Builders of low-voltage switchboards need a three-pole drawout air circuit breaker as the incoming switch and protection of a panel. The fixed part stays bolted to the busbars. One person must be able to move the breaker between connected, test and disconnected positions, then draw it out for inspection, while the busbars stay live.

It is opened and closed by hand at the front or by remote command. It trips itself on overcurrent without an outside supply, and also on loss of control voltage. An open command must always win, and one close command may cause only one closing. Control circuits stay connected in the test position. The breaker must not be movable while closed, and a padlock with a 5 to 6 mm shackle must block racking.

It works indoors at −5 to 40 °C. This is a premium product: safety comes before cost, but cost still counts at this volume.

| Item | Target or limit |
|---|---|
| Volume | 3,000 a year |
| Rating | 2000 A, 690 V, 50 Hz, IEC 60947-2 |
| Fault breaking | 80 kA ultimate, 50 kA service |
| Impulse voltage | 12 kV |
| Heat loss at 2000 A | 400 W at most |
| Break time | 50 ms at most |
| Life | 10,000 mechanical, 5,000 electrical operations |
| Getting ready to close, by hand | 8 movements, 200 N at most |
| Getting ready to close, by power | 10 s at most |
| Racking by hand | 15 turns, 100 N at most |
| Draw-out past disconnected | 200 mm at least |
| Size, connected | 430 wide, 510 deep, 470 mm high |
| Mass | 80 kg at most |
| Control | 230 V AC, fused 6 A; 40 terminals at least |
| Front protection | IP20 |
| Busbars | 60 mm wide, two M12 at 20 and 60 mm from the terminal's end; poles 95 mm apart, rows 138 and 250 mm above the floor |
| Panel floor | four M10, 363 × 185 mm |
| Panel earth | M8 |

---

**What 80 kA does to the layout**

1. **Load case.** An 80 kA fault has a first peak of 80 × 2.2 = 176 kA. That peak, not the 2000 A, sizes the contacts, pivots and shaft.

2. **Cradle and breaker.** Steel side plates, a pan and a glass-polyester back make the cradle. The breaker is a moulded case between earthed steel cheeks. Three separate pole boxes would each need aligning to one drive shaft, so two case halves hold all three poles. With 95 mm pitch and 82 mm chambers, 13 mm of moulding parts the poles.

**Keeping the contacts shut, then letting them go**

3. **Parallel fingers.** Repulsion at a contact grows with the square of its current. I estimate 275 N on each of six main fingers at the peak. One contact carrying everything would see about 36 times that, 9.9 kN. Two springs of 85 N, 8 and 18 mm above the pivot, give 85 × 26 / 20 = 110 N at the tip. The tail reaches 32 mm below the pivot and the tip sits 20 mm above it, so the fault's force on tail and braid presses the tip home, by an estimated 210 N. The margin is 320 against 275 N, or 16%; springs of 67 N would leave 8%. The 18 N more cost 18 N × 3.9 mm × 21 fingers = 1.5 J of closing energy.

4. **Copper.** The 60 × 20 bars carry 2000 / 1200 = 1.7 A/mm². Eighteen cluster fingers, 9 × 6.35 mm at the notch, carry 1.9. The main fingers are narrowest beside their pivot hole: about 11 × 7.94 mm each, or 3.8 A/mm² over a short length.

5. **Arc.** A seventh, longer finger with a tungsten-copper tip parts last and spares the silver tips. Its horn and a steel runner lead the arc into twelve steel splitter plates. Gas passes a baffle, mesh and slotted lid, and a barrier keeps it off the control contacts.

6. **Nearly straight links.** In the closed state a 25.5 mm crank and a 35.8 mm link span 61.2 mm, so they are almost in line. An estimated fault thrust of 16 kN then passes 2.9 mm from the shaft axis and makes 46 Nm. With the crank square to the link it would make 408 Nm. The 22 mm shaft has a bearing on either side of each pole. An outer pole loads it most: 7.3 kN at the end bush × 38.7 mm = 283 Nm, or 271 MPa in S355 steel, which yields at 345 MPa at this thickness.

**Closing hard from a 6 A supply**

7. **Stored energy.** A solenoid delivering 36 J in 30 ms needs 1.2 kW of mechanical power. At half efficiency that is over 10 A at 230 V, and closing by hand would depend on the operator. A spring avoids both. It is compressed 30 mm from about 490 to 1940 N, storing (490 + 1940) / 2 × 0.03 = 36 J.

8. **Several strokes.** One 50° stroke moves the hand about 133 mm and would need 36 / 0.133 = 271 N on average. A ratchet with teeth 30° apart spreads the work over six strokes. Peak torque is about 21 Nm, so a hand 152 mm out pushes 140 N. A gear motor turns the same shaft.

**Open always wins**

9. **Collapsible toggle.** Cams acting straight on the pole shaft could hold the breaker closed against a trip. Here two cams lift rollers on a toggle anchored by a latch. Turning a half shaft frees the latch, and the toggle folds wherever the cams stand. The cams' dwell lets the spring be recharged while the breaker stays closed. Three current sensors measure the poles and power the trip unit. Its pulse frees a spring-loaded plunger that turns the half shaft; a second such plunger does so when the control voltage fails.

10. **One command, one closing.** Button and closing coil act through a loose paddle and a pawl. A lockout lifts that pawl while the breaker is closed or a trip is held. The pawl drops back only after the command is released.

**Moving 50 mm between live and safe**

11. **Racking drive.** Screws of M12 pushing the breaker directly would need 50 / 1.75 = 28.6 turns. One screw moving a rack, pinion and cross shaft needs 10.8. Each 46 mm arm and 32 mm link lie in line when connected, so fault push goes into the side plates and puts no torque on the screw.

12. **Positions.** Test lies 35 mm out and leaves 17 mm from blade to cluster; disconnected leaves 32 mm. An index lock stops the drive at each position, and a cam trips the breaker between them. The shutter is shut in test and disconnected. Rails then slide out 220 mm. Their rear notches overhang the breaker's studs and stop it tipping.

13. **Control and earth.** Sprung fingers in the cradle meet tracks on the breaker in connected and test only. A copper-alloy leaf earths the breaker from before disconnected onward.

**Making it at 3,000 a year**

- Case halves, back and chute jackets: compression-moulded BMC with draft; the halves and the back take brass inserts. Contact cages and chute lids: SMC with 50% glass by weight, for its longer fibres.
- Side plates, cheeks and frames: laser-cut and bent, which avoids large press tools.
- Cluster fingers, 324,000 a year, and contact fingers: blanked copper, silvered.
- Bars: sawn copper, with heels and flanges brazed on.
- Cover, shutter and terminal modules: injection moulded in flame-retardant plastics.
- Trip latch, closing prop, closing cams and toggle pins: alloy steel, hardened where they rub.
- Bought: gear motor, ball bearings, switches, current sensors, braids, mesh, display and fasteners.

**Order of assembly**

1. Braze the tips; weld the braids to fingers and lower terminals; add springs, cages and links.
2. Screw the poles into the rear case, add the sensors and close the case.
3. Bolt on the pole shaft, pin its links and fit the hoods.
4. Build the mechanism between its frames and bolt it to the case. Add spring, handle and motor.
5. Add cheeks, chutes, trip unit, contact deck, wiring and cover.
6. Build the pan, racking drive, sides, lower guides and rails.
7. Set the breaker on the rails, then slide in the top guides. Fit the back with its clusters and shutter, then the top with the terminal strip.
8. Rack through all positions, operate, and test the insulation.

**Check against the brief**

- Rating, 80 and 50 kA, 12 kV: to be tested.
- Heat loss: estimated 360 W; to be tested.
- Break time: estimated 25 to 40 ms; to be tested.
- Life, mechanical and electrical: to be tested.
- Ready to close by hand: six strokes, met; 140 N calculated, to be tested.
- Ready to close by power: 190° at 42°/s = 4.5 s, met at rated motor speed.
- Racking: 10.8 turns, met. I estimate 3 Nm / 0.085 m = 35 N at the crank. The drive is laid out for 8 Nm, which takes 8 / 0.085 = 94 N, where a 66 mm arm would take 121 N; to be tested. Disconnected, the crank clears the door screw by 8 mm. It passes 52 mm in front of the lock button, which the other hand presses from the side for the first turns; to be tested. It also reaches 68 mm below the panel floor, which must end less than 60 mm in front of the beam; the buyer has still to be asked whether it does.
- Not movable while closed: missed as written. The breaker can move about 5 mm before the cam trips it; its blades are then still in the clusters. Pressing the lock button must first trip the breaker and hold it tripped; how it reaches the trip shaft in all three positions has to be worked out.
- Open command wins, one closing per command, self-powered and undervoltage tripping, control circuits in test: provided for, to be tested.
- Draw-out: 220 mm, met. One person doing it with live busbars behind the shutter: to be tested.
- Size: 389 × 460 × 421 mm, met, including door screw and terminals.
- Mass: estimated 70 kg, inside the limit; to be weighed.
- Control: 48 terminals, met; 26 of them are wired to the breaker, the rest are free. One pulsed coil draws about 4.4 A. Two pulsed together draw 8.8 A for 80 ms, to be tested with the fuse.
- IP20 and temperature range: to be tested.
- Busbar, floor and earth interfaces: 60 mm bars with M12 holes 20 and 60 mm from the end, poles 95 mm apart, rows at 138 and 250 mm; M10 holes at 363 × 185 mm; M8 earth bolt: met.
- Padlock: a 6 mm shackle clears the front beam by 0.5 mm. A 5 mm one lets the hasp slip back 1.5 mm, but the screw's square still starts 2.9 mm behind the hasp's eye, out of the crank's reach; 4 mm longer, it would stand out by 1.1 mm. Both to be tested.
- Volume: the processes suit it. Cost: not costed; it has to be worked out before tools are ordered.

The weak spots are the 16% margin on contact force, which rests on estimates and on equal shares of current (the most loaded finger has yet to be calculated), and the SMC contact cage, which I estimate at 70 MPa in tension at the peak. SMC with 25% glass typically breaks at about 80 MPa. With 50% it bears about twice that in flat sheets, but less where the flow in the mould turns the fibres. Both come from keeping the moving parts light and insulating, which doesn't excuse them: both stay open, and both go first into the short-circuit test. If either fails, the arc could burn someone at the panel, so stronger contact springs or thicker cage walls and ribs must then follow. The cage's strength must also be measured on moulded cages.

**What keeps this breaker off live busbars**

The model that follows doesn't yet have the lock button's way to the trip shaft. That, the contact force on the most loaded finger, and the cage's strength still to be measured, hold up its release.

design.py (build123d, millimetres) builds the pieces and their assembly, and ends with product, the parts list, where each made piece names the folder of its shop programs. Its other words: bodies: what moves as one, the first standing still; joins: how the copies of a body hold; joints: a tree, each at 0 in the pose drawn; stops: copies that meet at the end of a range; loops: pins that close a linkage; couples: gears, screws, belts and cables; followers: pushed along until they touch; springs: their two ends; order: each copy with the way it comes from, and how far; show: about six seconds of the product at work; stands: false if it is held, hung or bolted down; mounted: what a wall, door or bench holds; slings: cloth or cord fast to two bodies; yearly: how many are made in a year; spec: the ratings, loads, sizes and flows of such a product; drives: what moves each axis; tools: tool points with their payload; harnesses: wires and cables with their ends, holds and runs, cut to length. Part 1 of 8:

FILE: design.py
"""Drawout air circuit breaker: three poles, 2000 A, 690 V. 

Housings, frames and bars are built on the cradle's datum (x from the middle, y from the side plates'
front edge, z from the floor); levers, shafts and repeated pieces round their own pivot or seat.
Angles in a side view run from +y toward +z."""
import math
from functools import partial

from build123d import *


# ---------------------------------------------------------------- sizes
GA26, GA24, GA22, GA16, GA14, GA13, GA11, GA10 = 0.46, 0.61, 0.76, 1.52, 1.9, 2.28, 3.04, 3.42  # sheet gauges
PLATE5, PLATE6, PLATE8 = 4.76, 6.35, 7.94
DRAFT = 0.6
TIGHT = 0.02  # a dowel's seat is reamed so far under its size
RUN = 0.03  # a ground pin is so far under its reamed bore
BITE = 0.08  # a moulded hole is so far under its knurled pin
PITCH = {3: 0.5, 4: 0.7, 5: 0.8, 6: 1, 8: 1.25, 12: 1.75}  # ISO 261, coarse
CLEAR = {3: 3.4, 4: 4.5, 5: 5.5, 6: 6.6, 8: 9}  # clearance holes, ISO 273
WASHER = {3: (7, 0.5, 3.2), 5: (10, 1, 5.3), 6: (12, 1.6, 6.4), 8: (16, 1.6, 8.4)}  # ISO 7089: outside, thickness, bore
SPRING_WASHER = {3: (6.2, 0.8), 5: (9.2, 1.2), 6: (11.8, 1.6), 8: (14.8, 2)}  # DIN 127 B
NUT = {3: (5.5, 2.4), 4: (7, 3.2), 5: (8, 4.7), 6: (10, 5.2), 8: (13, 6.8)}  # ISO 4032
CLIP = {3.2: (7, 0.6), 4: (9, 0.7), 5: (11, 0.7), 6: (12, 0.7), 7: (14, 0.9), 8: (16, 1), 9: (18.5, 1.1)}  # DIN 6799, by groove
INSERT = {3: (4.2, 6), 4: (5.6, 8), 5: (6.4, 10), 6: (8, 11)}  # outside, length
CLINCH = {3: (4.2, 6.3, 1.5), 4: (5.4, 7.9, 2), 5: (6.4, 8.7, 2), 8: (10.5, 12.7, 5.5)}  # hole, outside, height
WELD_NUT = {4: (5, 7, 3.5), 5: (6, 9, 4.2)}  # DIN 928: hole, square, height
SUNK_HEAD = 2.24  # ISO 10642, in diameters
HOOK_PIN, HOOK_NECK = 3, 3  # DIN 1469: diameter, and the neck's middle from the end

# Cradle
HEIGHT, SIDE_X, FLANGE_X, BACK_Y = 418, 165, 187.5, 331
SIDE_IN = SIDE_X - GA10
TOP_Y0, TOP_Y1 = 66, 288
TOP_IN = HEIGHT - GA16
TOP_SCREWS = [(80, 406), (110, 406), (257, 406)]
TOP_RIVETS = [(s * 146.5, y) for y in (132, 279) for s in (-1, 1)]
ARC_SHIELD_T, BARRIER_T, BARRIER_Y, BARRIER_Z, BARRIER_HALF, BARRIER_SLANT = 2, 3, (125, 151), 357.5, 154, 8
BRACKET_X, BRACKET_PITCH, BRACKET_Y, BRACKET_Z, BRACKET_SCREW_Y = 126.5, 9, 62, 407, (79, 97)
REAR_FLANGES = [(11, 81), (242, 338)]
FLANGE_HOLE_X, BACK_BOLT_Z, PANEL_HOLE_Z = 176.5, (66, 275), (37, 325)
LIFT_GRIP_AT, BARB_HALF, BARB_RELIEF = (194, 356.5), 15, 0.4
FOOT_X, FOOT_Y0, FOOT_Y1, FOOT_HOLE_X = 194.5, 55, 311, 181.5
FOOT_SCREWS = [(62, 23), (93, 21), (302, 15)]
EARTH_AT = (219, 33)
EARTH_STUDS, EARTH_STUD_FLANGE = [(238, 35), (274, 35)], 7.5
EARTH_WIDTH, EARTH_WEB_Z, EARTH_CREST_Y, SKID_X, SKID_Y = 30, 21.5, 160, 110, 150
FRONT_Y = 28
PAN_Y0 = FRONT_Y + GA11
BEAM_Y, BEAM_Z, BEAM_WALL = -12, 26, 2.5
BEAM_SCREWS = [(-131, 30), (131, 20)]
STORE_X, POINTER_X, HASP_X, LOCK_X = -94, -43, 22.5, 94

# Rails and racking drive
RACK_TRAVEL, TEST_TRAVEL, RAIL_TRAVEL = 50, 35, 220
OVERTRAVEL, NUT_OVERTRAVEL = 1.5, 0.5  # of the carriages and of the racking nut, beyond the locked positions
GUIDE_Z, GUIDE_PITCH, GUIDE_SCREW_Y, GUIDE_DOWEL_Y = 136, 98, (21, 122, 316), 9
RAIL_X, CARRIAGE_X = 148.6, 153.6
GUIDE_GROOVE, GUIDE_FLOOR, GUIDE_RELIEF = (CARRIAGE_X - 0.25, CARRIAGE_X + PLATE5 + 0.25), 5, (72, 252)
RAIL_PINS, RAIL_FOOT = [(26, 128), (86, 128)], 108
RAIL_LATCH_AT, RAIL_LATCH_SPRING_Z = (24, 154), 167.5
RAIL_GRIP_PINS = [(8.5, 119), (8.5, 143)]
RIVET_HOLE, RIVET_SINK, RIVET_PLAY = 7, 8.8, 0.1
STOP_BOLT_AT = (234, 163)
BODY_STUDS, RAIL_TOP, RAIL_RECESS = [(120, 168), (240, 161)], 173, (15, 2.4)  # width and depth for the studs' heads
NOTCH_ANGLE = 70  # the rails' notches lean back
STUD_HOLE, STUD_D, STUD_CLIP = 10.1, 11, 5.15
CROSS_SHAFT, CROSS_HEX = (119, 23), 14
RACK_ARM, RACK_LINK, ARM_ANGLE = 46, 32, 19.5
MODULE, PINION_TEETH, PINION_WIDTH, BACKLASH, RACK_GAPS = 1.5, 20, 24, 0.06, range(-6, 3)
LEAD, LEAD_THREAD, CRANK_SQUARE, SQUARE_Y = PITCH[12], (48, 94), 8, (3, 16)  # the square starts behind the padlocked hasp's eye
PINION_R = MODULE * PINION_TEETH / 2
NUT_Y, NUT_LENGTH, NUT_HALF, NUT_SCREW_X = 58, 24, 16, 11.5
RACK_CHEEK_X = NUT_HALF + 0.3
LOCK_PIN, LOCK_TRAVEL = (20.5, 12), 5.5  # from the cross shaft
BUTTON_PIN_Y, LOCK_SCREWS = 7, [(LOCK_X + s * 11, BEAM_Z) for s in (-1, 1)]
COLLAR_Y, COLLAR_FACE = 39.3, 34.3
PINION_HUB, PINION_BOLTS = (25, 28), [(CROSS_SHAFT[0] + s * 22, CROSS_SHAFT[1]) for s in (-1, 1)]  # diameter and end of the hubs
FORK_REACH, POINTER_SWING, POINTER_TEST = 16, 36.5, 22
CRANK_KNOB, CRANK_TILT = (-14.5, 28.8), 3.5  # stored, the crank lies over the cross shaft and under the case
CRANK_HANDLE, CRANK_ARM, CRANK_SLOT, CRANK_SLOT_END, SOCKET_Y = 60, 85, 5, 7, (82, 94)

# Main conductors
POLE_PITCH, UPPER_Z, LOWER_Z, BAR_W, BAR_T = 95, 250, 138, 60, 20
POLES = (-POLE_PITCH, 0, POLE_PITCH)
WAYS = [(x, z) for z in (UPPER_Z, LOWER_Z) for x in POLES]
BLADE_TIP_Y, CONNECTOR_Y, CONNECTOR_LENGTH, BACK_T = 296, 303, 129, 14
FLANGE_HOLES, CAGE_SCREW_X = [(x, z) for x in (-24, 24) for z in (-27, 27)], 18
CLUSTER_FINGERS, CLUSTER_PITCH, CLUSTER_PIN = 9, 7, (4, 29.5)
CLUSTER_SET, FINGER_SET, EARTH_SET = 4.5, 4, 2.5  # degrees that these leaves are bent further than they sit
BLADE_BEVEL, BLADE_BEVEL_ANGLE, CONNECTOR_BEVEL = 2.5, 30, 1.5
SHIELD_Y, SHUTTER_Y, SHUTTER_TRAVEL = 273, 270.2, 26
SHUTTER_POSTS = [(s * POLE_PITCH / 2, z) for s in (-1, 1) for z in (85, 302)]
SHUTTER_PIVOT, SHUTTER_ANCHOR = (256, 300), (172, 242)
SHUTTER_SPRING_X = SIDE_IN - 4
SHUTTER_LEVER_X, SHUTTER_PIN, SHUTTER_HOOK, SHUTTER_STUD = 149, (60.5, 13), (-13, -50), (226, 283)

# Control terminals
STRIP_WAYS, STRIP_PITCH, STRIP_Y, STRIP_Z = 24, 9.5, 31, 372
STRIP_HALF = STRIP_WAYS * STRIP_PITCH / 2
STRIP_SEATS = [(9.5, 26), (22.5, 37)]  # the two rows of screws
STRIP_RODS = [(9, 13.5), (41, 20)]
FRONT_TRACK, REAR_TRACK, TRACK_TAIL, TRACK_GRIP = (69, 92, 368), (100, 142, 362), 19, GA22 + 5  # both ends and top
LAND, LAND_HEIGHT, DECK_FLOOR = 6, 3, 2  # each track lies on a land, between two fins of the terminal strip
TRIP_WAYS, DRIVER_WAYS, AUX_WAYS = (0, 1, 2, 3), (10, 11), (20, 21, 22, 23)  # six free ways part the trip unit's 24 V from the mains
CHARGED_WAY, MOTOR_WAY, SHUNT_WAY = 17, 18, 19  # the other ways are spare
WIRED_WAYS = (*TRIP_WAYS, *DRIVER_WAYS, CHARGED_WAY, MOTOR_WAY, SHUNT_WAY, *AUX_WAYS)

# Breaker body
BODY_Z0, BODY_Z1, CASE_X, CASE_TOP = 52, 358, 142.5, 348
CASE_Y0, CASE_SPLIT, CASE_Y1, CHAMBER_W, END_WALL = 146, 204, 262, 82, 12
CHEEK_X = CASE_X + GA11
PARTITION_X = POLE_PITCH / 2
CASE_BOLTS = [(s * PARTITION_X, z) for s in (-1, 1) for z in (74, 330)]
WALL_SCREW_Y = (CASE_Y0 + END_WALL / 2, CASE_Y1 - END_WALL / 2)
CHEEK_SCREWS = [(y, z) for y in WALL_SCREW_Y for z in (68, 322)]
TIE_ROD_AT, OPENING_SPRING_X = (122, 62), 112
DECK_Z, DECK_SCREWS = 358.24, [(s * 133, y) for s in (-1, 1) for y in (94, 128)]
HEEL_SCREW_X, UPPER_HEEL, LOWER_HEEL = 18, (254, 230), (228, 119.5)  # seat and screw height
HEEL_WALL, CASE_TONGUES, LEAD_HOLE_Z = 5, [(82, 174), (190, 210), (226, 322)], 68
SENSOR_Y, RUNNER_SCREWS = 238, [(-15, 247), (15, 247)]
CASE_LAP, CASE_LAP_X = 10, (136.2, 139.2)
CAGE_PIVOT, FINGER_PIVOT, CAGE_PIN, CONTACT_Y = (204, 112), (220, 228), (187, 205), 232
CAGE_FRONT, CAGE_TOP, BLOCK_FRONT = -15, 140, -8  # from the cage's pivot
CAGE_BEAM, CAGE_SILL, CAGE_RIBS, LINK_POCKET = (66, 119, -3), (70, 82, -26), [(70, 82), (85, 97), (108, 118)], (82.5, 109)  # from, to and face
FINGER_SHAFT_D, LINK_PIN_D, LINK_BORE, LINK_WIDTH, CAGE_CORES = 12, 10, 10.1, 18, (12.5, 22, 31.5)
PALM_T, PALM_LAP, PALM_SEAT, LOWER_BAR_Y = 13, 14, 3, 212  # the braids' pressed ends, and where they lap finger and bar
FINGERS, FINGER_PITCH, FINGER_SPRING_Z, FINGER_SPRING_Y = 7, 8.7, (236, 246), (195, 210.5)
FINGER_TAIL, FINGER_HOLE, FINGER_SWING, ARCING_AT = 32, FINGER_SHAFT_D + 0.3, 8.6, (CONTACT_Y + 1, 269.5)
HOOD_Y, HOOD_Z, HOOD_HALF, HOOD_WALL, HOOD_SCREWS = 121, (197, 233), 11.5, 2.5, [(-22, 222), (22, 222)]
SPLITTERS, SPLITTER_PITCH, SPLITTER_Y, SPLITTER_Z = 12, 6, 165, 279
BAFFLE, BAFFLE_Z, BAFFLE_T, LID_Z, LID_T, LID_PLUG = (75, 84.5, 2), 338.5, 3, CASE_TOP + 2.5, 5.5, 3
CHUTE_SCREW_X = (-32, 32)
CHUTE_SCREWS = [(x, y) for y in WALL_SCREW_Y for x in CHUTE_SCREW_X]

# Cover
COVER_X, COVER_Y, COVER_END, COVER_WALL = 146, 44, 70.5, 2.5
NOSE_X, NOSE_Z0, NOSE_Z1, NOSE_Y, FACE_Y, FACE_X = 138, 68, 320, -8, -14, 44
COVER_SCREWS = [(s * 137, z) for s in (-1, 1) for z in (60, 328)]
DOOR_HINGE, DOOR_X1, DOOR_Z0, DOOR_Z1, DOOR_FLOOR = (-131, -11.9), -51, 77, 308, -9.6
DOOR_SCREW, DOOR_THREAD = (-85, 88), (-2, -11)  # outside the racking crank's swing
DOOR_INSERT_Y = DOOR_FLOOR + COVER_WALL + INSERT[4][1]
OPEN_X, CLOSE_X, BUTTON_Z, BUTTON_Y, STROKE = -29, 23, 235, -7, 7
BUTTON_FLOOR, STEM_CLIP_Y = 7, 14
WINDOW_X, FLAG_X, FLAG_Z, RECESS_Y = (-44, 40), 23, 191.5, -6
RESET_AT, RESET_Y, RESET_WELL, RESET_FLOOR = (-66, 299.5), -4.4, (20, 13), -3  # behind the door
RESET_BUTTON, RESET_TONGUE = (12, 7.4), 7
SLOT_X, SLOT_Z = (47.5, 71), (78, 309)
TROUGH, TROUGH_GAP = [(*SLOT_Z, 4), (88, SLOT_Z[1], 14), (88, 104, 24), (270, SLOT_Z[1], 17)], (92, 292)  # from, to and floor
RIB_X, RIB_PITCH, RIBS = 76, 5.2, 12
RATING_PLATE = (72.5, 136.5, 184, 250)
TRIP_UNIT_AT, TRIP_EAR_X, TRIP_EAR_Z, STRAP_X, STRAP_WEB_X, TRIP_BACK = (-92, 193), -116, (86, 300), -88, -99, 23
BOARD_Y, BOARD_HOLES = 6, [(s * 28, z) for s in (-1, 1) for z in (-87, -10, 87)]
TRIP_KEYS = [(x, z) for x in (-17, 0, 17) for z in (-45, -28)]
DISPLAY_Z, LAMPS = 42, [(x, 10) for x in range(-20, 21, 10)]
BOARD, BOARD_T, SENSOR_PLUG, STRIP_PLUG, ACTUATOR_PLUG = (68, 186, 2), 1.6, (-6, -70), (-16, 70), (4, 70)

# Mechanism
FRAME_IN = 33
FRAME_X = FRAME_IN + GA11
FRAME_SCREW_Z = (105, 290)
CAM_SHAFT, POLE_SHAFT, LATCH_AXLE = (55, 120), (126, 200), (52, 200)
TRIP_SHAFT, CLOSE_SHAFT, STOP_ROD, AXLE_D = (40, 254), (24, 216), (74, 221), 10
MOTOR_POSTS, TOP_SPACER = [(14, 80), (105, 78), (120, 156)], (125, 262)
POLE_CRANK, POLE_LINK, DRIVE_CRANK, DRIVE_ANGLE, POLE_SWING = 25.5, 35.8, 32, 155, 49
POLE_SHAFT_D, CRANK_HUB, END_JOURNAL, END_BUSH, END_BUSH_X = 22, 32, 16, 20, CASE_X - 3
BEARING_CAP, BEARING_WIDTH, BEARING_SCREW_Z = 22, 20, (POLE_SHAFT[1] - 18, POLE_SHAFT[1] + 18)
TIE_BOLTS, TIE_SEAT_Y, TIE_SLEEVE = [(s * PARTITION_X, z) for s in (1, -1) for z in BEARING_SCREW_Z], CASE_Y1 - 3, (8, 6.2, 40)
BUFFER_AT, BUFFER, BUFFER_T = (130, POLE_SHAFT[1] - 44), (18, 32, 2), 12
BUFFERS = [(s * BUFFER_AT[0], BUFFER_AT[1]) for s in (1, -1)]
CAM_R, CAM_PLAY, CAM_X, ROLLER_D, MAIN_LINK, LATCH_LINK, LATCH_ARM = 42, 0.5, 11.5, 20, 52, 61, 39
CHARGED, LATCH_SWING, HALF_SHAFT_SET = 190, 43, 20  # degrees
STOP_PIN_R, STOP_PIN_ANGLE, CAM_DROP = 30, 97 - CHARGED, 48 - CHARGED
THROW, SPRING_ANGLE, ANCHOR_REACH, SPRING_X, SEAT_FROM_PIN = 15, 82, 184, -58.5, 47
ANCHOR_CLIPS = (FRAME_IN - 1.2, FRAME_X + 0.05)
PROP_X, PROP_PLAY, CHARGE_FLAG_X, CONTACT_FLAG_X, FLAG_R = -26, 0.5, -30.2, 24, 46
RATCHET_X, RATCHET_R, RATCHET_ROOT, RATCHET_TEETH = 50.4, 28, 24, 12
SCREEN_Y, SCREEN_SCREWS = 17.8, [(100, 112), (100, 136)]  # the handle guard's back
HANDLE_X, HANDLE_SWING, HANDLE_PINS = 57, 50, [(3.5, 200), (3.5, 272)]
PAWL_R, PAWL_TOP, PAWL_REACH, DRIVE_PAWL_ANGLE, HOLD_PAWL_ANGLE, PAWL_PLAY = 40, 33, 35, 85, 277, 14
PAWL_X, PAWL_HOOK, HANDLE_HOOK = 52.1, (-12, -3), (7, 29)
PROP_SPRING_X, LATCH_SPRING_X, PAWL_SPRING_X, HANDLE_SPRING_X = -15, 8, 47.5, 68
PADDLE_ARM, PADDLE_SEAT, COIL_AXIS, COIL_GAP, COIL_SCREWS = 19, 3, 15, 10, [(30, -7), (30, 7)]
COIL_Y = PADDLE_SEAT + GA14 + COIL_GAP
UV_X, UV_GAP, UV_SHELF_Y, UV_SCREWS = 58, 18, (49.5, 85), [(58, 242), (76, 242)]  # the undervoltage release
TRIP_SEATS, INTERLOCK_SEAT = [(-22, 21), (18, 10), (UV_X, 11)], (127, 10)  # x and width of the flats
INTERLOCK_PIVOT, INTERLOCK_FEELER, INTERLOCK_TOE = (134, 272), (-30, 0), (-75, -25)
INTERLOCK_SCREW, INTERLOCK_DOWEL, CAM_WALL = (80, 261.5), (55, 261.5), 3
LIMIT_SCREWS, AUX_SCREWS = [(45, 78), (65, 78)], [(96, 284), (124, 284)]
CAM_SEAT, END_SEAT, CRANK_X, CAM_SHAFT_END = (21, 17.5), (17, 13), -44, 96  # diameter and width over the flats
CRANK_R, SWITCH_STEP, SWITCH_TRAVEL, CRANK_PIN_HEAD, CRANK_CLIP = 30, 179, 1.5, 13, 17.9
NOTCH, HOOK_PIN_X, POST_FLATS = 8, -41.5, (4, 12, 8)
BOBBIN_Y, BOBBIN_TAGS, TAG_Y, PUSH_ROD_END = (2, 38), [(-14.5, -5), (-14.5, 5)], (33.5, 45.5), 28
YOKE_LENGTH, CORE_END, CORE_SPRING_SEAT = 40, 12, 4
MAGNET_T, ACTUATOR_POLE, ACTUATOR_SPRING_Y, ACTUATOR_POCKET = 2, 26, (2, 32), 6.2
MAGNET_Y = YOKE_LENGTH - GA14 - MAGNET_T
SLIDE_SEAT, NOSE_THREAD = -2, (-3.6, -8.5)  # on the actuator's plunger
LOCKOUT_X, LOCKOUT_NOSE, LOCKOUT_SWING = 28.1, 45.5, 9
CLOSE_PADDLE_X, COUPLER_X, COUPLER_SPRING_X, DOG_ANGLE, DOG_REACH, TRIP_PIN_REACH = 41, 29.5, 38.5, 32.5, 14, 15.5
COUPLER_PIVOT, COUPLER_TAIL, COUPLER_HOOK, COUPLER_ANCHOR = (3, 19.5), (-4, 27), (12.5, 11.5), (-10, 9.5)  # from the close shaft
COUPLER_PIN_D, COUPLER_TAIL_D, PADDLE_HUB = 5, 4.5, 13
DOG_X, PADDLE_CLIP_X, COUPLER_CLIP_X = COUPLER_X + GA11 / 2 - 0.5, CLOSE_PADDLE_X + GA11 + 0.1, COUPLER_X - 0.85
LINK_CLIP_X, KNEE_CLIP_X = 8.25, 19.7
MOTOR_X, MOTOR_FLANGE, LIMIT_WIDTH, LIMIT_PLUNGER_X, AUX_PLUNGER_X = FRAME_X + 40, 3, 20, -48, 123

# Wiring
GROMMET_AT, BOND_SCREWS, TIE_MOUNTS = (111, 275), [(103, 112), (115, 112)], [(70, 300), (74, 256)]
MOTOR_MOUNT, GUARD_SCREWS = (91, 90, 118), [(102, 62), (137, 62)]
AUX_TERMINALS = [(x, 90.5 + 11 * k) for k in range(5) for x, _ in AUX_SCREWS]
DRIVER, DRIVER_HOLES, DRIVER_STAND, DRIVERS_AT = (46, 40, 2), [(0, 14.5), (0, -1)], 4, [(-42, 326), (24.5, 326)]
DRIVER_Y, DRIVER_SCREWS = CASE_Y0 - DRIVER_STAND, [(x + u, z + v) for x, z in DRIVERS_AT for u, v in DRIVER_HOLES]


# ---------------------------------------------------------------- plane geometry
def polar(r, angle, about=(0, 0)):
    return (about[0] + r * math.cos(math.radians(angle)), about[1] + r * math.sin(math.radians(angle)))


def heading(a, b):
    return math.degrees(math.atan2(b[1] - a[1], b[0] - a[0]))


def plus(a, b):
    return (a[0] + b[0], a[1] + b[1])


def minus(a, b):
    return (a[0] - b[0], a[1] - b[1])


def turned_by(p, angle):
    return polar(math.hypot(*p), heading((0, 0), p) + angle)


def knee(a, first, b, second, side):
    """Where a link of length first from a meets one of length second from b."""
    span = math.dist(a, b)
    return polar(first, heading(a, b) + side * math.degrees(math.acos((first**2 + span**2 - second**2) / (2 * first * span))), a)


def row(count, pitch):
    return [(k - (count - 1) / 2) * pitch for k in range(count)]


# Connected, racking arm and link stand in line: a fault's push on the breaker goes into the cradle's sides, and puts no torque on the drive
ARM_PIN, RACK_STUD = [polar(r, ARM_ANGLE, CROSS_SHAFT) for r in (RACK_ARM, RACK_ARM + RACK_LINK)]
TEST_TURN, ARM_SWING, ARM_END = [heading(CROSS_SHAFT, knee(CROSS_SHAFT, RACK_ARM, minus(RACK_STUD, (out, 0)), RACK_LINK, 1)) - ARM_ANGLE
                                 for out in (TEST_TRAVEL, RACK_TRAVEL, RACK_TRAVEL + OVERTRAVEL)]
LINK_PIN = knee(POLE_SHAFT, POLE_CRANK, CAGE_PIN, POLE_LINK, 1)
DRIVE_PIN = polar(DRIVE_CRANK, DRIVE_ANGLE, POLE_SHAFT)
KNEE_PIN = knee(CAM_SHAFT, CAM_R + ROLLER_D / 2, DRIVE_PIN, MAIN_LINK, -1)
LATCH_PIN = knee(LATCH_AXLE, LATCH_ARM, KNEE_PIN, LATCH_LINK, -1)
# Open and charged, the rollers lie at the foot of a straight flank, which runs into the rise and so takes them up without a blow
ROLLER_REST = turned_by(minus(knee(polar(DRIVE_CRANK, DRIVE_ANGLE + POLE_SWING, POLE_SHAFT), MAIN_LINK, LATCH_PIN, LATCH_LINK, 1), CAM_SHAFT), -CHARGED)
FLANK_ANGLE, CAM_BASE_R = heading((0, 0), ROLLER_REST) % 360, math.hypot(*ROLLER_REST) - ROLLER_D / 2 - CAM_PLAY
CAM_RISE_R = CAM_R - (CAM_R - CAM_BASE_R) / (1 - math.sin(math.radians(FLANK_ANGLE)))
SPRING_PIN = polar(-THROW, SPRING_ANGLE, CAM_SHAFT)
ANCHOR = polar(ANCHOR_REACH, SPRING_ANGLE, CAM_SHAFT)
LATCH_HOOK, PROP_HOOK = polar(33, 75), polar(24, 15)
STOP_ROD_ANGLE = heading(LATCH_AXLE, STOP_ROD)
STOP_ROD_HALF = math.degrees(math.asin(AXLE_D / 2 / math.dist(LATCH_AXLE, STOP_ROD)))
PAWL_ANCHORS = [polar(33, a + 65) for a in (DRIVE_PAWL_ANGLE, HOLD_PAWL_ANGLE)]
TRIP_COIL = plus(TRIP_SHAFT, (COIL_Y, PADDLE_ARM))
CLOSE_COIL = plus(CLOSE_SHAFT, (COIL_Y + 1.2, -PADDLE_ARM))
UV_COIL = plus(TRIP_COIL, (UV_GAP - COIL_GAP, 0))
UV_SHELF_Z, UV_STOP = UV_COIL[1] - COIL_AXIS, (UV_X, UV_COIL[0] - STROKE - 2)
ACTUATOR_X, SLIDE_Y = COIL_AXIS - FRAME_IN, TRIP_COIL[0] + SLIDE_SEAT - GA13
SLIDE_STOP = (SLIDE_Y - STROKE - 2, 286)
MAIN_FINGER_X = [x for x in row(FINGERS, FINGER_PITCH) if x]  # the arcing finger stands in the middle
STRIP_X = [k * STRIP_PITCH - STRIP_HALF for k in range(STRIP_WAYS)]
CONTACT_X = [x + 5.5 for x in STRIP_X]
O = (0, 0)


# ---------------------------------------------------------------- sketches
def outline(*corners):
    """A polygon; a third number rounds that corner."""
    points = [c[:2] for c in corners]
    if sum(a[0] * b[1] - b[0] * a[1] for a, b in zip(points, points[1:] + points[:1])) < 0:
        points.reverse()
    with BuildSketch() as s:
        Polygon(*points, align=None)
        for radius in sorted({c[2] for c in corners if len(c) > 2 and c[2]}):
            wanted = [c[:2] for c in corners if c[2:] == (radius,)]
            fillet([v for v in s.vertices() if any(math.dist((v.X, v.Y), p) < 1e-5 for p in wanted)], radius)
    return s.sketch


def rect(u0, u1, v0, v1, r=0):
    return outline((u0, v0, r), (u1, v0, r), (u1, v1, r), (u0, v1, r))


def window(centre, width, height, r=0):
    return rect(centre[0] - width / 2, centre[0] + width / 2, centre[1] - height / 2, centre[1] + height / 2, r)


def disc(centre, d):
    with BuildSketch() as s:
        with Locations(centre):
            Circle(d / 2)
    return s.sketch


def slot(a, b, width):
    with BuildSketch() as s:
        with Locations(((a[0] + b[0]) / 2, (a[1] + b[1]) / 2)):
            SlotCenterToCenter(math.dist(a, b), width, rotation=heading(a, b))
    return s.sketch


def sector(r, start, end, inner=0):
    with BuildSketch() as s:
        with BuildLine():
            CenterArc(O, r, start, end - start)
            Polyline(polar(r, end), O, polar(r, start))
        make_face()
        if inner:
            Circle(inner, mode=Mode.SUBTRACT)
    return s.sketch


def hexagon(across, angle=0):
    with BuildSketch() as s:
        RegularPolygon(across / 2, 6, major_radius=False, rotation=angle)
    return s.sketch


def double_d(seat, play):
    """The hole for a seat of the cam shaft: a round with two flats."""
    d, across = seat
    with BuildSketch() as s:
        Circle((d + play) / 2)
        Rectangle(across + play, d + 2, rotation=SPRING_ANGLE, mode=Mode.INTERSECT)
    return s.sketch


def blended(r, *sketches, hollows_only=False):
    """The sketches as one, with its corners rounded."""
    with BuildSketch() as s:
        add(sketches)
        edges = s.face().outer_wire().order_edges()
        sharp = [b @ 0 for a, b in zip(edges[-1:] + edges, edges)
                 if (a % 1).dot(b % 0) < 0.97 and not (hollows_only and s.face().is_inside(b @ 0 + (b % 0 - a % 1) * 0.05))]
        fillet([v for v in s.vertices() if any((Vector(v) - c).length < 1e-5 for c in sharp)], r)
    return s.sketch


def folded(t, r, *path):
    """The edge of a sheet of thickness t along a middle line, bent with inner radius r."""
    ways = [heading(a, b) for a, b in zip(path, path[1:])]
    left, right = [], []
    for p, before, after in zip(path, ways[:1] + ways, ways + ways[-1:]):
        turn = (after - before + 180) % 360 - 180
        reach = t / 2 / math.cos(math.radians(turn / 2))
        radii = (0, 0) if abs(turn) < 1e-6 else (r, r + t) if turn > 0 else (r + t, r)
        left.append((*polar(reach, before + turn / 2 + 90, p), radii[0]))
        right.append((*polar(reach, before + turn / 2 - 90, p), radii[1]))
    return outline(*left, *right[::-1])


# ---------------------------------------------------------------- features
PLANES = {"x": (Plane.YZ, 1), "y": (Plane.XZ, -1), "z": (Plane.XY, 1)}


def pad(axis, start, end, *sketches, taper=0, mode=Mode.ADD):
    """Extrudes sketches along an axis from start to end; with taper they narrow on the way."""
    plane, sign = PLANES[axis]
    base, length = plane.offset(sign * start), sign * (end - start)
    solids = []
    for face in (f for s in sketches for f in s.faces()):
        solid = Solid.extrude(base * face, base.z_dir * length)
        if taper:
            walls = [f for f in solid.faces() if abs(f.normal_at().dot(base.z_dir)) < 0.5]
            solid = solid.draft(walls, base, math.copysign(1, length) * taper)
        solids.append(solid)
    add(solids, mode=mode)


cut = partial(pad, mode=Mode.SUBTRACT)
trim = partial(pad, mode=Mode.INTERSECT)


def holes(axis, start, end, d, centres, taper=0):
    cut(axis, start, end, *[disc(c, d) for c in centres], taper=taper)


def bosses(axis, start, end, d, centres, taper=DRAFT):
    pad(axis, start, end, *[disc(c, d) for c in centres], taper=taper)


def rivet_holes(axis, start, end, centres):
    """Holes that are countersunk at the start."""
    sunk = (RIVET_SINK - RIVET_HOLE) / 2
    holes(axis, start, end, RIVET_HOLE, centres)
    holes(axis, start, start + math.copysign(sunk, end - start), RIVET_SINK, centres, 45)


def turn(start, *steps, bore=0, edge=0.3, axis="z"):
    """Revolves a stepped round: each step is a diameter and where it ends. Both ends are chamfered."""
    points, at = [], start
    for d, end in steps:
        points += [(d / 2, at), (d / 2, end)]
        at = end
    if edge:
        first, last = points[0][0], points[-1][0]
        points = [(first - edge, start), (first, start + edge), *points[1:-1], (last, at - edge), (last - edge, at)]
    plane, about = {"x": (Plane.YX, Axis.X), "y": (Plane.XY, Axis.Y), "z": (Plane.XZ, Axis.Z)}[axis]
    revolve((plane * outline((bore / 2, start), *points, (bore / 2, at))).face(), about)


def groove(d, at):
    """The step of a turned piece that takes an E-clip."""
    return (d, at + CLIP[d][1] + 0.05)


def necked(d, places, width):
    """The steps of a turned piece as far as its last neck. Each neck keeps the loop of a spring."""
    return [step for at in places for step in ((d, at - width / 2), (d - 0.8 * width, at + width / 2))]


def left_hand(make):
    right = make()
    with BuildPart() as p:
        mirror(right, about=Plane.YZ)
    return p.part


# ---------------------------------------------------------------- standard parts
def make_hex_bolt(d, length):
    across, high = {5: (8, 3.5), 6: (10, 4), 8: (13, 5.3)}[d]
    with BuildPart() as p:
        turn(0, (across * 1.16, high), edge=across * 0.07)
        trim("z", 0, high, hexagon(across))
        pad("z", -length, 0, disc(O, d))
    return p.part


def make_pan_screw(d, length):
    head, high = {2.9: (5.5, 2.4), 3: (5.6, 2.4), 4: (8, 3.1), 5: (9.5, 3.7)}[d]
    with BuildPart() as p:
        section = outline((0, -length), (d / 2, -length), (d / 2, 0), (head / 2, 0), (head / 2, high, 0.55 * high), (0, high))
        revolve((Plane.XZ * section).face(), Axis.Z)
        cut("z", high, 0.4 * high, window(O, 0.85 * d, 0.2 * d), window(O, 0.2 * d, 0.85 * d))
    return p.part


def make_cap_screw(d, length):
    head, key = {3: (5.5, 2.5), 4: (7, 3), 5: (8.5, 4), 6: (10, 5)}[d]
    with BuildPart() as p:
        turn(-length, (d, 0), (head, d), edge=d / 10)
        cut("z", d, 0.45 * d, hexagon(key))
    return p.part


def make_button_screw(d, length):
    head, high, key = {3: (5.7, 1.65, 2), 4: (7.6, 2.2, 2.5), 5: (9.5, 2.75, 3), 6: (10.5, 3.3, 4)}[d]
    with BuildPart() as p:
        with BuildSketch(Plane.XZ):
            with BuildLine():
                Polyline((0.6 * key, high), (0, high), (0, -length), (d / 2, -length), (d / 2, 0), (head / 2, 0), (head / 2, 0.4))
                RadiusArc((head / 2, 0.4), (0.6 * key, high), -d * 1.3)
            make_face()
        revolve(axis=Axis.Z)
        cut("z", high, 0.4 * high, hexagon(key))
    return p.part


def make_sunk_screw(d, length):
    head = SUNK_HEAD * d
    with BuildPart() as p:
        revolve((Plane.XZ * outline((0, -length), (d / 2, -length), (d / 2, (d - head) / 2), (head / 2, 0), O)).face(), Axis.Z)
        cut("z", 0, -0.4 * d, hexagon(0.6 * d))
    return p.part


def make_nut(d):
    across, high = NUT[d]
    with BuildPart() as p:
        turn(0, (across * 1.16, high), bore=d, edge=across * 0.07)
        trim("z", 0, high, hexagon(across))
    return p.part


def make_clinch_nut(d):
    hole, outer, high = CLINCH[d]
    with BuildPart() as p:
        turn(-0.9, (hole, 0), (outer, high), bore=d, edge=0)
    return p.part


def make_weld_nut(d):
    _, across, high = WELD_NUT[d]
    with BuildPart() as p:
        pad("z", 0, high, window(O, across, across, 1))
        holes("z", 0, high, d, [O])
    return p.part


def make_weld_stud(d, length):
    with BuildPart() as p:
        turn(0, (EARTH_STUD_FLANGE, 0.8), (d, length), edge=0)
    return p.part


def make_tube(outer, bore, length, start=0):
    with BuildPart() as p:
        turn(start, (outer, start + length), bore=bore, edge=0)
    return p.part


def make_washer(d):
    outer, t, bore = WASHER[d]
    return make_tube(outer, bore, t)


def make_insert(d, head=None):
    outer, length = INSERT[d]
    with BuildPart() as p:
        bosses("z", 0, -length, outer, [O])
        if head:
            pad("z", 0, head[1], disc(O, head[0]))
        holes("z", length, -length, d, [O])
    return p.part


def make_spring_washer(d):
    outer, t = SPRING_WASHER[d]
    with BuildPart() as p:
        turn(0, (outer, t), bore=d + 0.1, edge=0)
        cut("z", 0, t, rect(0, outer, -0.4, 0.4))
    return p.part


def make_dowel(d, length):
    with BuildPart() as p:
        turn(0, (d, length), edge=d / 10)
    return p.part


def make_hook_pin(length):  # built round its neck
    with BuildPart() as p:
        turn(HOOK_NECK - length, *necked(HOOK_PIN, [0], 1.8), (HOOK_PIN, HOOK_NECK))
    return p.part


def make_clip(d):
    outer, t = CLIP[d]
    with BuildPart() as p:
        turn(0, (outer, t), bore=d, edge=0)
        cut("z", 0, t, rect(0, outer, -0.42 * d, 0.42 * d))
    return p.part


def make_rivet(d, grip):
    head, high = 0.875 * d, 0.6 * d
    with BuildPart() as p:
        section = outline((0, high), (head, high, 0.95 * high), (head, 0), (d / 2, 0), (d / 2, -grip), (head, -grip),
                          (head, -grip - high, 0.95 * high), (0, -grip - high))
        revolve((Plane.XZ * section).face(), Axis.Z)
    return p.part


def make_grommet():
    with BuildPart() as p:
        turn(-1.5, (13, 0), (9.5, GA11), (13, GA11 + 1.5), bore=6.4, edge=0.8)
    return p.part


def make_tie_mount():
    with BuildPart() as p:
        pad("x", -8, 8, outline((-11, 0), (11, 0), (11, 3), (8, 9, 1), (-8, 9, 1), (-11, 3)))
        cut("y", -11, 11, rect(-2.8, 2.8, 5.4, 7.2))
        holes("z", 9, 2, 8.6, [O])
        holes("z", 0, 2, CLEAR[4], [O])
    return p.part


# ---------------------------------------------------------------- cradle: frame
def make_right_side():
    bend, relief = BACK_Y - 2 * GA10, BACK_Y - 10
    (a, b), (c, d) = REAR_FLANGES
    with BuildPart() as p:
        pad("x", SIDE_IN, SIDE_X, outline(
            (PAN_Y0 + 0.2, 1), (relief, 1, 2), (relief, a), (bend, a), (bend, b), (relief, b), (relief, b + 5), (BACK_Y, b + 5, 3),
            (BACK_Y, c - 12, 4), (relief, c - 5), (relief, c), (bend, c), (bend, d), (TOP_Y1, d, 3), (TOP_Y1, HEIGHT, 6),
            (24, HEIGHT, 5), (0, 391, 5), (0, 175), (14, 175, 1), (14, 99, 1), (0, 99), (0, 53.5, 2), (PAN_Y0 + 0.2, 53.5, 2)))
        for z0, z1 in REAR_FLANGES:
            pad("z", z0, z1, folded(GA10, GA10, (SIDE_X - GA10 / 2, relief), (SIDE_X - GA10 / 2, BACK_Y - GA10 / 2), (FLANGE_X, BACK_Y - GA10 / 2)))
        fillet(p.edges().filter_by(Axis.Y).group_by(Axis.X)[-1], 3)
        holes("y", relief, BACK_Y, CLEAR[8], [(FLANGE_HOLE_X, z) for z in BACK_BOLT_Z + PANEL_HOLE_Z])
        holes("y", relief, BACK_Y, 7, [(FLANGE_HOLE_X, 300)])
        cut("x", SIDE_IN, SIDE_X,
            window(LIFT_GRIP_AT, 101.4, 42.4, 2),
            outline((61, 201, 3), (110, 201, 9), (110, 239, 11), (79, 239, 3), (79, 225, 2), (61, 225, 3)),  # windows for a cable interlock
            outline((106, 260, 2), (126, 239, 2), (155, 265, 13), (135, 286, 13)),
            slot((208, 259), (215, 248), 5), slot((67, 381), (67, 389), 5))
        guide_z = [GUIDE_Z + s * GUIDE_PITCH / 2 for s in (-1, 1)]
        for size, centres in (
                (CLEAR[5], [*TOP_SCREWS, INTERLOCK_SCREW]),
                (CLEAR[6], [*FOOT_SCREWS, SHUTTER_ANCHOR, *[(y, z) for y in GUIDE_SCREW_Y for z in guide_z]]),
                (CLEAR[8], [SHUTTER_PIVOT, STOP_BOLT_AT, EARTH_AT]), (18, [CROSS_SHAFT]),
                (6, [(GUIDE_DOWEL_Y, z) for z in guide_z]), (5 - TIGHT, [INTERLOCK_DOWEL]),
                (4, [(69, 277), (69, 237), (161, 258), (161, 226)])):
            holes("x", SIDE_IN, SIDE_X, size, centres)
    return p.part


def make_left_side():
    right = make_right_side()
    with BuildPart() as p:
        mirror(right, about=Plane.YZ)
        holes("x", -SIDE_IN, -SIDE_X, 4, [(30, 386)])
    return p.part


def make_top_cover():
    x, z, y = SIDE_IN - GA16 / 2, HEIGHT - GA16 / 2, TOP_Y1 + 2 - GA16 / 2
    inner, notch, outer, low, sill, high = STRIP_HALF + 3, BRACKET_X + 1.5, SIDE_IN - 0.3, 366, BRACKET_Z - 6, 412.5
    apron = [(inner, low), (outer, low), (outer, high), (notch, high), (notch, sill), (inner, sill)]  # beside the terminal strip
    with BuildPart() as p:
        pad("y", TOP_Y0 + 4, TOP_Y1 - 3, folded(GA16, GA16, (-x, 396), (-x, z), (x, z), (x, 396)))
        pad("z", TOP_IN, HEIGHT, rect(-136, 136, TOP_Y0, TOP_Y0 + 4))
        pad("x", 3.5 - SIDE_IN, SIDE_IN - 3.5, folded(GA16, GA16, (TOP_Y1 - 10, z), (y, z), (y, 380)))
        for s in (-1, 1):
            pad("x", s * 137.6, s * (SIDE_IN - 3.5), folded(GA16, GA16, (TOP_Y0 + 5, z), (TOP_Y0 + GA16 / 2, z), (TOP_Y0 + GA16 / 2, 410)))
            pad("y", TOP_Y0, TOP_Y0 + GA16, outline(*[(s * u, v, 1) for u, v in apron]))
        holes("x", -SIDE_X, SIDE_X, CLINCH[5][0], TOP_SCREWS)
        holes("z", TOP_IN, HEIGHT, 3.1, TOP_RIVETS)
        holes("z", TOP_IN, HEIGHT, CLEAR[4], [(s * (BRACKET_X + BRACKET_PITCH / 2), y) for s in (-1, 1) for y in BRACKET_SCREW_Y])
        holes("z", TOP_IN, HEIGHT, 5.5, [(-96.5, 84), (96.5, 84)])
    return p.part


def make_arc_shield():
    with BuildPart() as p:
        pad("z", TOP_IN - ARC_SHIELD_T, TOP_IN, rect(-154, 154, 124, 286, 4))
        holes("z", TOP_IN - ARC_SHIELD_T, TOP_IN, 3.1, TOP_RIVETS)
    return p.part


def barrier_section():
    (front, rear), top, t = BARRIER_Y, TOP_IN - ARC_SHIELD_T, BARRIER_T
    return [(front, top), (front, top - t), (rear - t, top - t), (rear - t, BARRIER_Z), (rear, BARRIER_Z), (rear, top)]


def make_arc_barrier():  # keeps the chutes' gas off the control contacts; its ends slant to clear the lifting grips
    top, lean = TOP_IN - ARC_SHIELD_T, math.tan(math.radians(BARRIER_SLANT))
    with BuildPart() as p:
        pad("x", -BARRIER_HALF, BARRIER_HALF, outline(*barrier_section()))
        trim("y", *BARRIER_Y, outline(*[(s * (BARRIER_HALF - drop * lean), top - drop) for s, drop in ((-1, 0), (1, 0), (1, 60), (-1, 60))]))
        holes("z", BARRIER_Z, TOP_IN, 3.1, TOP_RIVETS[:2])
    return p.part


def make_lifting_grip():
    cup = window(O, 101, 42, 2.5)
    hollows = (window((0, 6.5), 116, 61, 1) - cup - window(O, 2 * BARB_HALF + 3, 90)).faces()  # behind the flange
    with BuildPart() as p:
        pad("x", 0, 4.5, window((0, 6.5), 121, 66, 2), taper=1)
        pad("x", 0, -15, cup, taper=1)
        cut("x", 0, 2, *hollows, taper=1)
        cut("x", 4.5, -12.5, window(O, 96, 37, 1.5), taper=1)
        for s in (-1, 1):  # barbs
            pad("y", -BARB_HALF, BARB_HALF, outline((-GA10 - 0.1, s * 20), (-GA10 - 0.1, s * 21.7), (-8, s * 20.6), (-8, s * 20)))
            cut("y", -BARB_HALF, BARB_HALF, outline((0, s * 22), (BARB_RELIEF, s * 42), (0, s * 42)))  # draft for their side cores
    return p.part


def make_right_foot():
    with BuildPart() as p:
        pad("y", FOOT_Y0, FOOT_Y1, folded(GA11, GA11, (SIDE_X + GA11 / 2, 31), (SIDE_X + GA11 / 2, GA11 / 2), (FOOT_X, GA11 / 2)))
        fillet(p.edges().filter_by(Axis.Z).group_by(Axis.X)[-1], 4)
        cut("x", SIDE_X, SIDE_X + GA11, window(plus(CROSS_SHAFT, (0, 5)), 24, 32, 7), slot(EARTH_AT, plus(EARTH_AT, (0, 10)), 22))
        holes("x", SIDE_X, SIDE_X + GA11, CLEAR[6], FOOT_SCREWS)
        cut("z", 0, GA11, slot((FOOT_HOLE_X, 86), (FOOT_HOLE_X, 96), 11), disc((FOOT_HOLE_X, 276), 11))  # for M10
    return p.part


def make_left_foot():
    return left_hand(make_right_foot)


def make_earth_contact():  # 57 mm2; it bears on the foot of the breaker's cheek from before the disconnected position on
    (y, z), half, web = EARTH_AT, EARTH_WIDTH / 2, EARTH_WEB_Z
    root, crest, top = SIDE_IN - GA14 / 2, EARTH_CREST_Y, BODY_Z0 - GA11 - GA14 / 2
    with BuildPart() as p:
        pad("y", y - half, y + half, folded(GA14, 2, (root, z + 12), (root, web), (SKID_X, web)))
        pad("x", SKID_X, SKID_X + EARTH_WIDTH, folded(GA14, 4, (y, web), (y - half - 4, web), (crest + 5, top), (crest - 5, top), (crest - 16, top - 7)))
        pad("x", SIDE_IN - GA14, SIDE_IN, outline((y, web + 5), (EARTH_STUDS[1][0] + 9, web + 5, 3), (EARTH_STUDS[1][0] + 9, z + 12, 3), (y, z + 12)))
        holes("x", SIDE_IN - GA14, SIDE_IN, CLINCH[8][0], [EARTH_AT])
        holes("x", SIDE_IN - GA14, SIDE_IN, EARTH_STUD_FLANGE + 0.3, EARTH_STUDS)
    return p.part


def make_base_pan():
    x = SIDE_IN - GA13 / 2
    with BuildPart() as p:
        pad("y", PAN_Y0, BACK_Y - 12, folded(GA13, GA13, (-x, 38), (-x, GA13 / 2), (x, GA13 / 2), (x, 38)))
        cut("x", -SIDE_X, SIDE_X, slot(CROSS_SHAFT, plus(CROSS_SHAFT, (0, 30)), 18.2), window(plus(ARM_PIN, (0, 3)), 26, 31, 6),
            rect(EARTH_AT[0] - EARTH_WIDTH / 2 - 3, EARTH_STUDS[1][0] + 12, EARTH_WEB_Z - 2, 45, 3))
        holes("x", -SIDE_X, SIDE_X, CLEAR[6], FOOT_SCREWS)
        cut("z", 0, GA13, *[slot((u, 200), (u, 290), 10) for u in row(9, 30)])  # cooling air
        cut("z", 0, GA13, window((LOCK_X, CROSS_SHAFT[0] + 15), 20, 20, 3))  # clears the index plates
    return p.part


def stored(y):
    """The height of the stored crank's axis."""
    return CRANK_KNOB[1] + (y - CRANK_KNOB[0]) * math.tan(math.radians(CRANK_TILT))


def make_front_plate():
    with BuildPart() as p:
        pad("y", FRONT_Y, PAN_Y0, outline((-180, 2, 3), (175, 2), (175, 14), (174.5, 14), (174.5, 17), (180, 17),
                                          (180, 41, 2), (174, 47, 2), (-174, 47, 2), (-180, 41, 2)))
        pad("z", 2, 14, folded(GA11, 2, (173, FRONT_Y + GA11 / 2), (179, FRONT_Y + GA11 / 2), (179, FRONT_Y + 14.5)))
        cut("y", FRONT_Y, PAN_Y0, *[slot((s * 168.5, 12), (s * 168.5, 37), 4.5) for s in (-1, 1)],
            disc((0, BEAM_Z), 16), disc((STORE_X, stored(FRONT_Y + GA11 / 2)), 14.6), disc((POINTER_X, BEAM_Z), 6.2),
            rect(LOCK_X - 2, LOCK_X + 2, BEAM_Z - 3.5, 48))
        holes("y", FRONT_Y, PAN_Y0, WELD_NUT[4][0], BEAM_SCREWS + LOCK_SCREWS)
    return p.part


def make_rack_cheek():  # guides the rack, and ties the pinion's bearing to the front plate
    y, z = CROSS_SHAFT
    with BuildPart() as p:
        pad("x", 0, PLATE6, outline((PAN_Y0, GA13), (y + 31, GA13), (y + 31, z + 9, 6), (70, z + 9, 10), (46, 42, 10), (PAN_Y0, 42)))
        cut("x", 0, PLATE6, slot(CROSS_SHAFT, (y, z + 20), PINION_HUB[0] + 2))
        holes("x", 0, PLATE6, 6, PINION_BOLTS)
    return p.part

def make_front_beam():
    w, step = BEAM_WALL, -3
    store, hasp, spare = [(x0, x1, 6.8, 40.7) for x0, x1 in ((-115, -74), (17, 28), (31, 42))]
    with BuildPart() as p:
        pad("y", FRONT_Y, step, rect(-142, 142, 2.5, 46, 3), taper=DRAFT)
        pad("y", step, BEAM_Y, rect(-118, 118, 4, 43.5, 3), taper=DRAFT)
        cut("y", FRONT_Y, step + w, rect(w - 142, 142 - w, 2.5 + w, 46 - w, 1), taper=DRAFT)
        cut("y", step + w, BEAM_Y + w, rect(w - 118, 118 - w, 4 + w, 43.5 - w, 1), taper=DRAFT)
        pad("y", BEAM_Y + w, -1.5, rect(-116.5, store[1] + 2, 5.5, 42), taper=DRAFT)
        pad("y", BEAM_Y + w, -3.5, rect(hasp[0] - 2, spare[1] + 2, 5.5, 42), disc((LOCK_X, BEAM_Z), 23), taper=DRAFT)
        bosses("y", -1.5, 4, 19, [(STORE_X, stored(0))])
        bosses("y", BEAM_Y + w, -1.5, 21, [(0, BEAM_Z)])
        bosses("y", step + w, FRONT_Y, 13.4, BEAM_SCREWS)
        pad("y", step + w, FRONT_Y - 1, *[window((x + math.copysign(7.5, x), z), 4, 2) for x, z in BEAM_SCREWS], taper=DRAFT)  # ribs
        cut("y", BEAM_Y, -4, rect(*store, 2), taper=1)
        cut("y", BEAM_Y, -6, rect(*hasp, 1), rect(*spare, 1), disc((LOCK_X, BEAM_Z), 19), taper=1)
        holes("y", -4, 4, 15.2, [(STORE_X, stored(0))], DRAFT)
        cut("y", BEAM_Y, 0, disc((0, BEAM_Z), 17), disc((POINTER_X, BEAM_Z), 21.5), disc((LOCK_X, BEAM_Z), 10.7),
            window((HASP_X, BEAM_Z), 2.6, 18.7), taper=DRAFT)
        holes("y", step, FRONT_Y - 3, 9.2, BEAM_SCREWS, DRAFT)
        holes("y", FRONT_Y - 3, FRONT_Y, CLEAR[4], BEAM_SCREWS)
        ticks = [180 + a for a in (-POINTER_SWING, POINTER_TEST, POINTER_SWING)]  # connected, test, disconnected
        cut("y", BEAM_Y, BEAM_Y + 0.4, *[slot(polar(13, a, (POINTER_X, BEAM_Z)), polar(16, a, (POINTER_X, BEAM_Z)), 1.2) for a in ticks])
    return p.part


def make_label(width, height, t):
    with BuildPart() as p:
        pad("y", 0, -t, window(O, width, height, 1))
    return p.part


def make_warning_label():
    return make_label(38, 30, 0.3)


def make_marker_strip():
    return make_label(2 * STRIP_HALF, 9, 0.8)


def make_rating_plate():
    return make_label(RATING_PLATE[1] - RATING_PLATE[0], RATING_PLATE[3] - RATING_PLATE[2], GA26)


# ---------------------------------------------------------------- cradle: racking drive
def make_lead_screw():  # M12, with a square for the crank
    with BuildPart() as p:
        turn(SQUARE_Y[0], (10, 19), (17, 24.95), (11.95, LEAD_THREAD[0] - 4), (9.4, LEAD_THREAD[0]), (12, LEAD_THREAD[1]), edge=1, axis="y")
        cut("y", *SQUARE_Y, window(O, 14, 14) - window(O, CRANK_SQUARE, CRANK_SQUARE))
        holes("z", -7, 7, 5 - TIGHT, [(0, COLLAR_Y)])
    return p.part


def make_screw_collar():  # takes the thrust of racking out, and stops the nut just past dead centre
    with BuildPart() as p:
        turn(COLLAR_FACE - COLLAR_Y, (20, NUT_Y - NUT_LENGTH / 2 - NUT_OVERTRAVEL - COLLAR_Y), bore=12, axis="y")
        holes("z", -11, 11, 5, [O])
    return p.part


def make_thrust_washer():
    return make_tube(22, 16.2, 3)


def make_screw_bush():
    with BuildPart() as p:
        turn(-3, (22, 0), (16.04, 6), bore=12)
    return p.part


def make_racking_nut():
    foot = CROSS_SHAFT[1] - PINION_R - BEAM_Z
    with BuildPart() as p:
        pad("y", -NUT_LENGTH / 2, NUT_LENGTH / 2, rect(-NUT_HALF, NUT_HALF, foot, 7), rect(-7.5, 7.5, 0, 10))
        holes("y", -NUT_LENGTH, NUT_LENGTH, 12, [O])
        holes("z", foot, 7, CLEAR[4], [(-NUT_SCREW_X, 0), (NUT_SCREW_X, 0)])
    return p.part


def make_rack():
    line, pitch, slope = CROSS_SHAFT[1] - PINION_R, math.pi * MODULE, math.tan(math.radians(20))
    gap = [(s * (pitch / 4 + BACKLASH / 2 + h * slope), line + h) for s, h in ((-1, 2), (-1, -1.25 * MODULE), (1, -1.25 * MODULE), (1, 2))]
    with BuildPart() as p:
        pad("x", -NUT_HALF, NUT_HALF, rect(40, CROSS_SHAFT[0] + 2.6 * pitch, GA13, line + MODULE))
        cut("x", -NUT_HALF, NUT_HALF, window((NUT_Y, line + 2), NUT_LENGTH + 0.06, 4),
            *[outline(*[(CROSS_SHAFT[0] + k * pitch + y, z) for y, z in gap]) for k in RACK_GAPS])
        holes("z", 0, line, 4, [(-NUT_SCREW_X, NUT_Y), (NUT_SCREW_X, NUT_Y)])
    return p.part


def make_pinion():
    base, root, tip = PINION_R * math.cos(math.radians(20)), PINION_R - 1.25 * MODULE, PINION_R + MODULE

    def flank(r, middle, side):
        roll = math.acos(min(base / r, 1))
        half = (math.pi * MODULE / 4 - BACKLASH / 2) / PINION_R + math.tan(math.radians(20)) - math.radians(20) - math.tan(roll) + roll
        return polar(r, middle + side * math.degrees(half))

    step, (hub, end) = 360 / PINION_TEETH, PINION_HUB
    with BuildPart() as p:
        with BuildSketch(Plane.YZ):
            with BuildLine():
                for a in (270 + k * step for k in range(PINION_TEETH)):
                    for side in (-1, 1):
                        Line(flank(root, a, side), flank(base, a, side))
                        ThreePointArc(flank(base, a, side), flank(PINION_R + 0.2, a, side), flank(tip, a, side))
                    ThreePointArc(flank(tip, a, -1), polar(tip, a), flank(tip, a, 1))
                    ThreePointArc(flank(root, a, 1), polar(root, a + step / 2), flank(root, a + step, -1))
            make_face()
        extrude(amount=PINION_WIDTH / 2, both=True)
        turn(-end, (hub, end), edge=0.5, axis="x")
        cut("x", -end, end, hexagon(CROSS_HEX + 0.06))
        holes("z", 0, 13, 4, [(17, 0)])
    return p.part
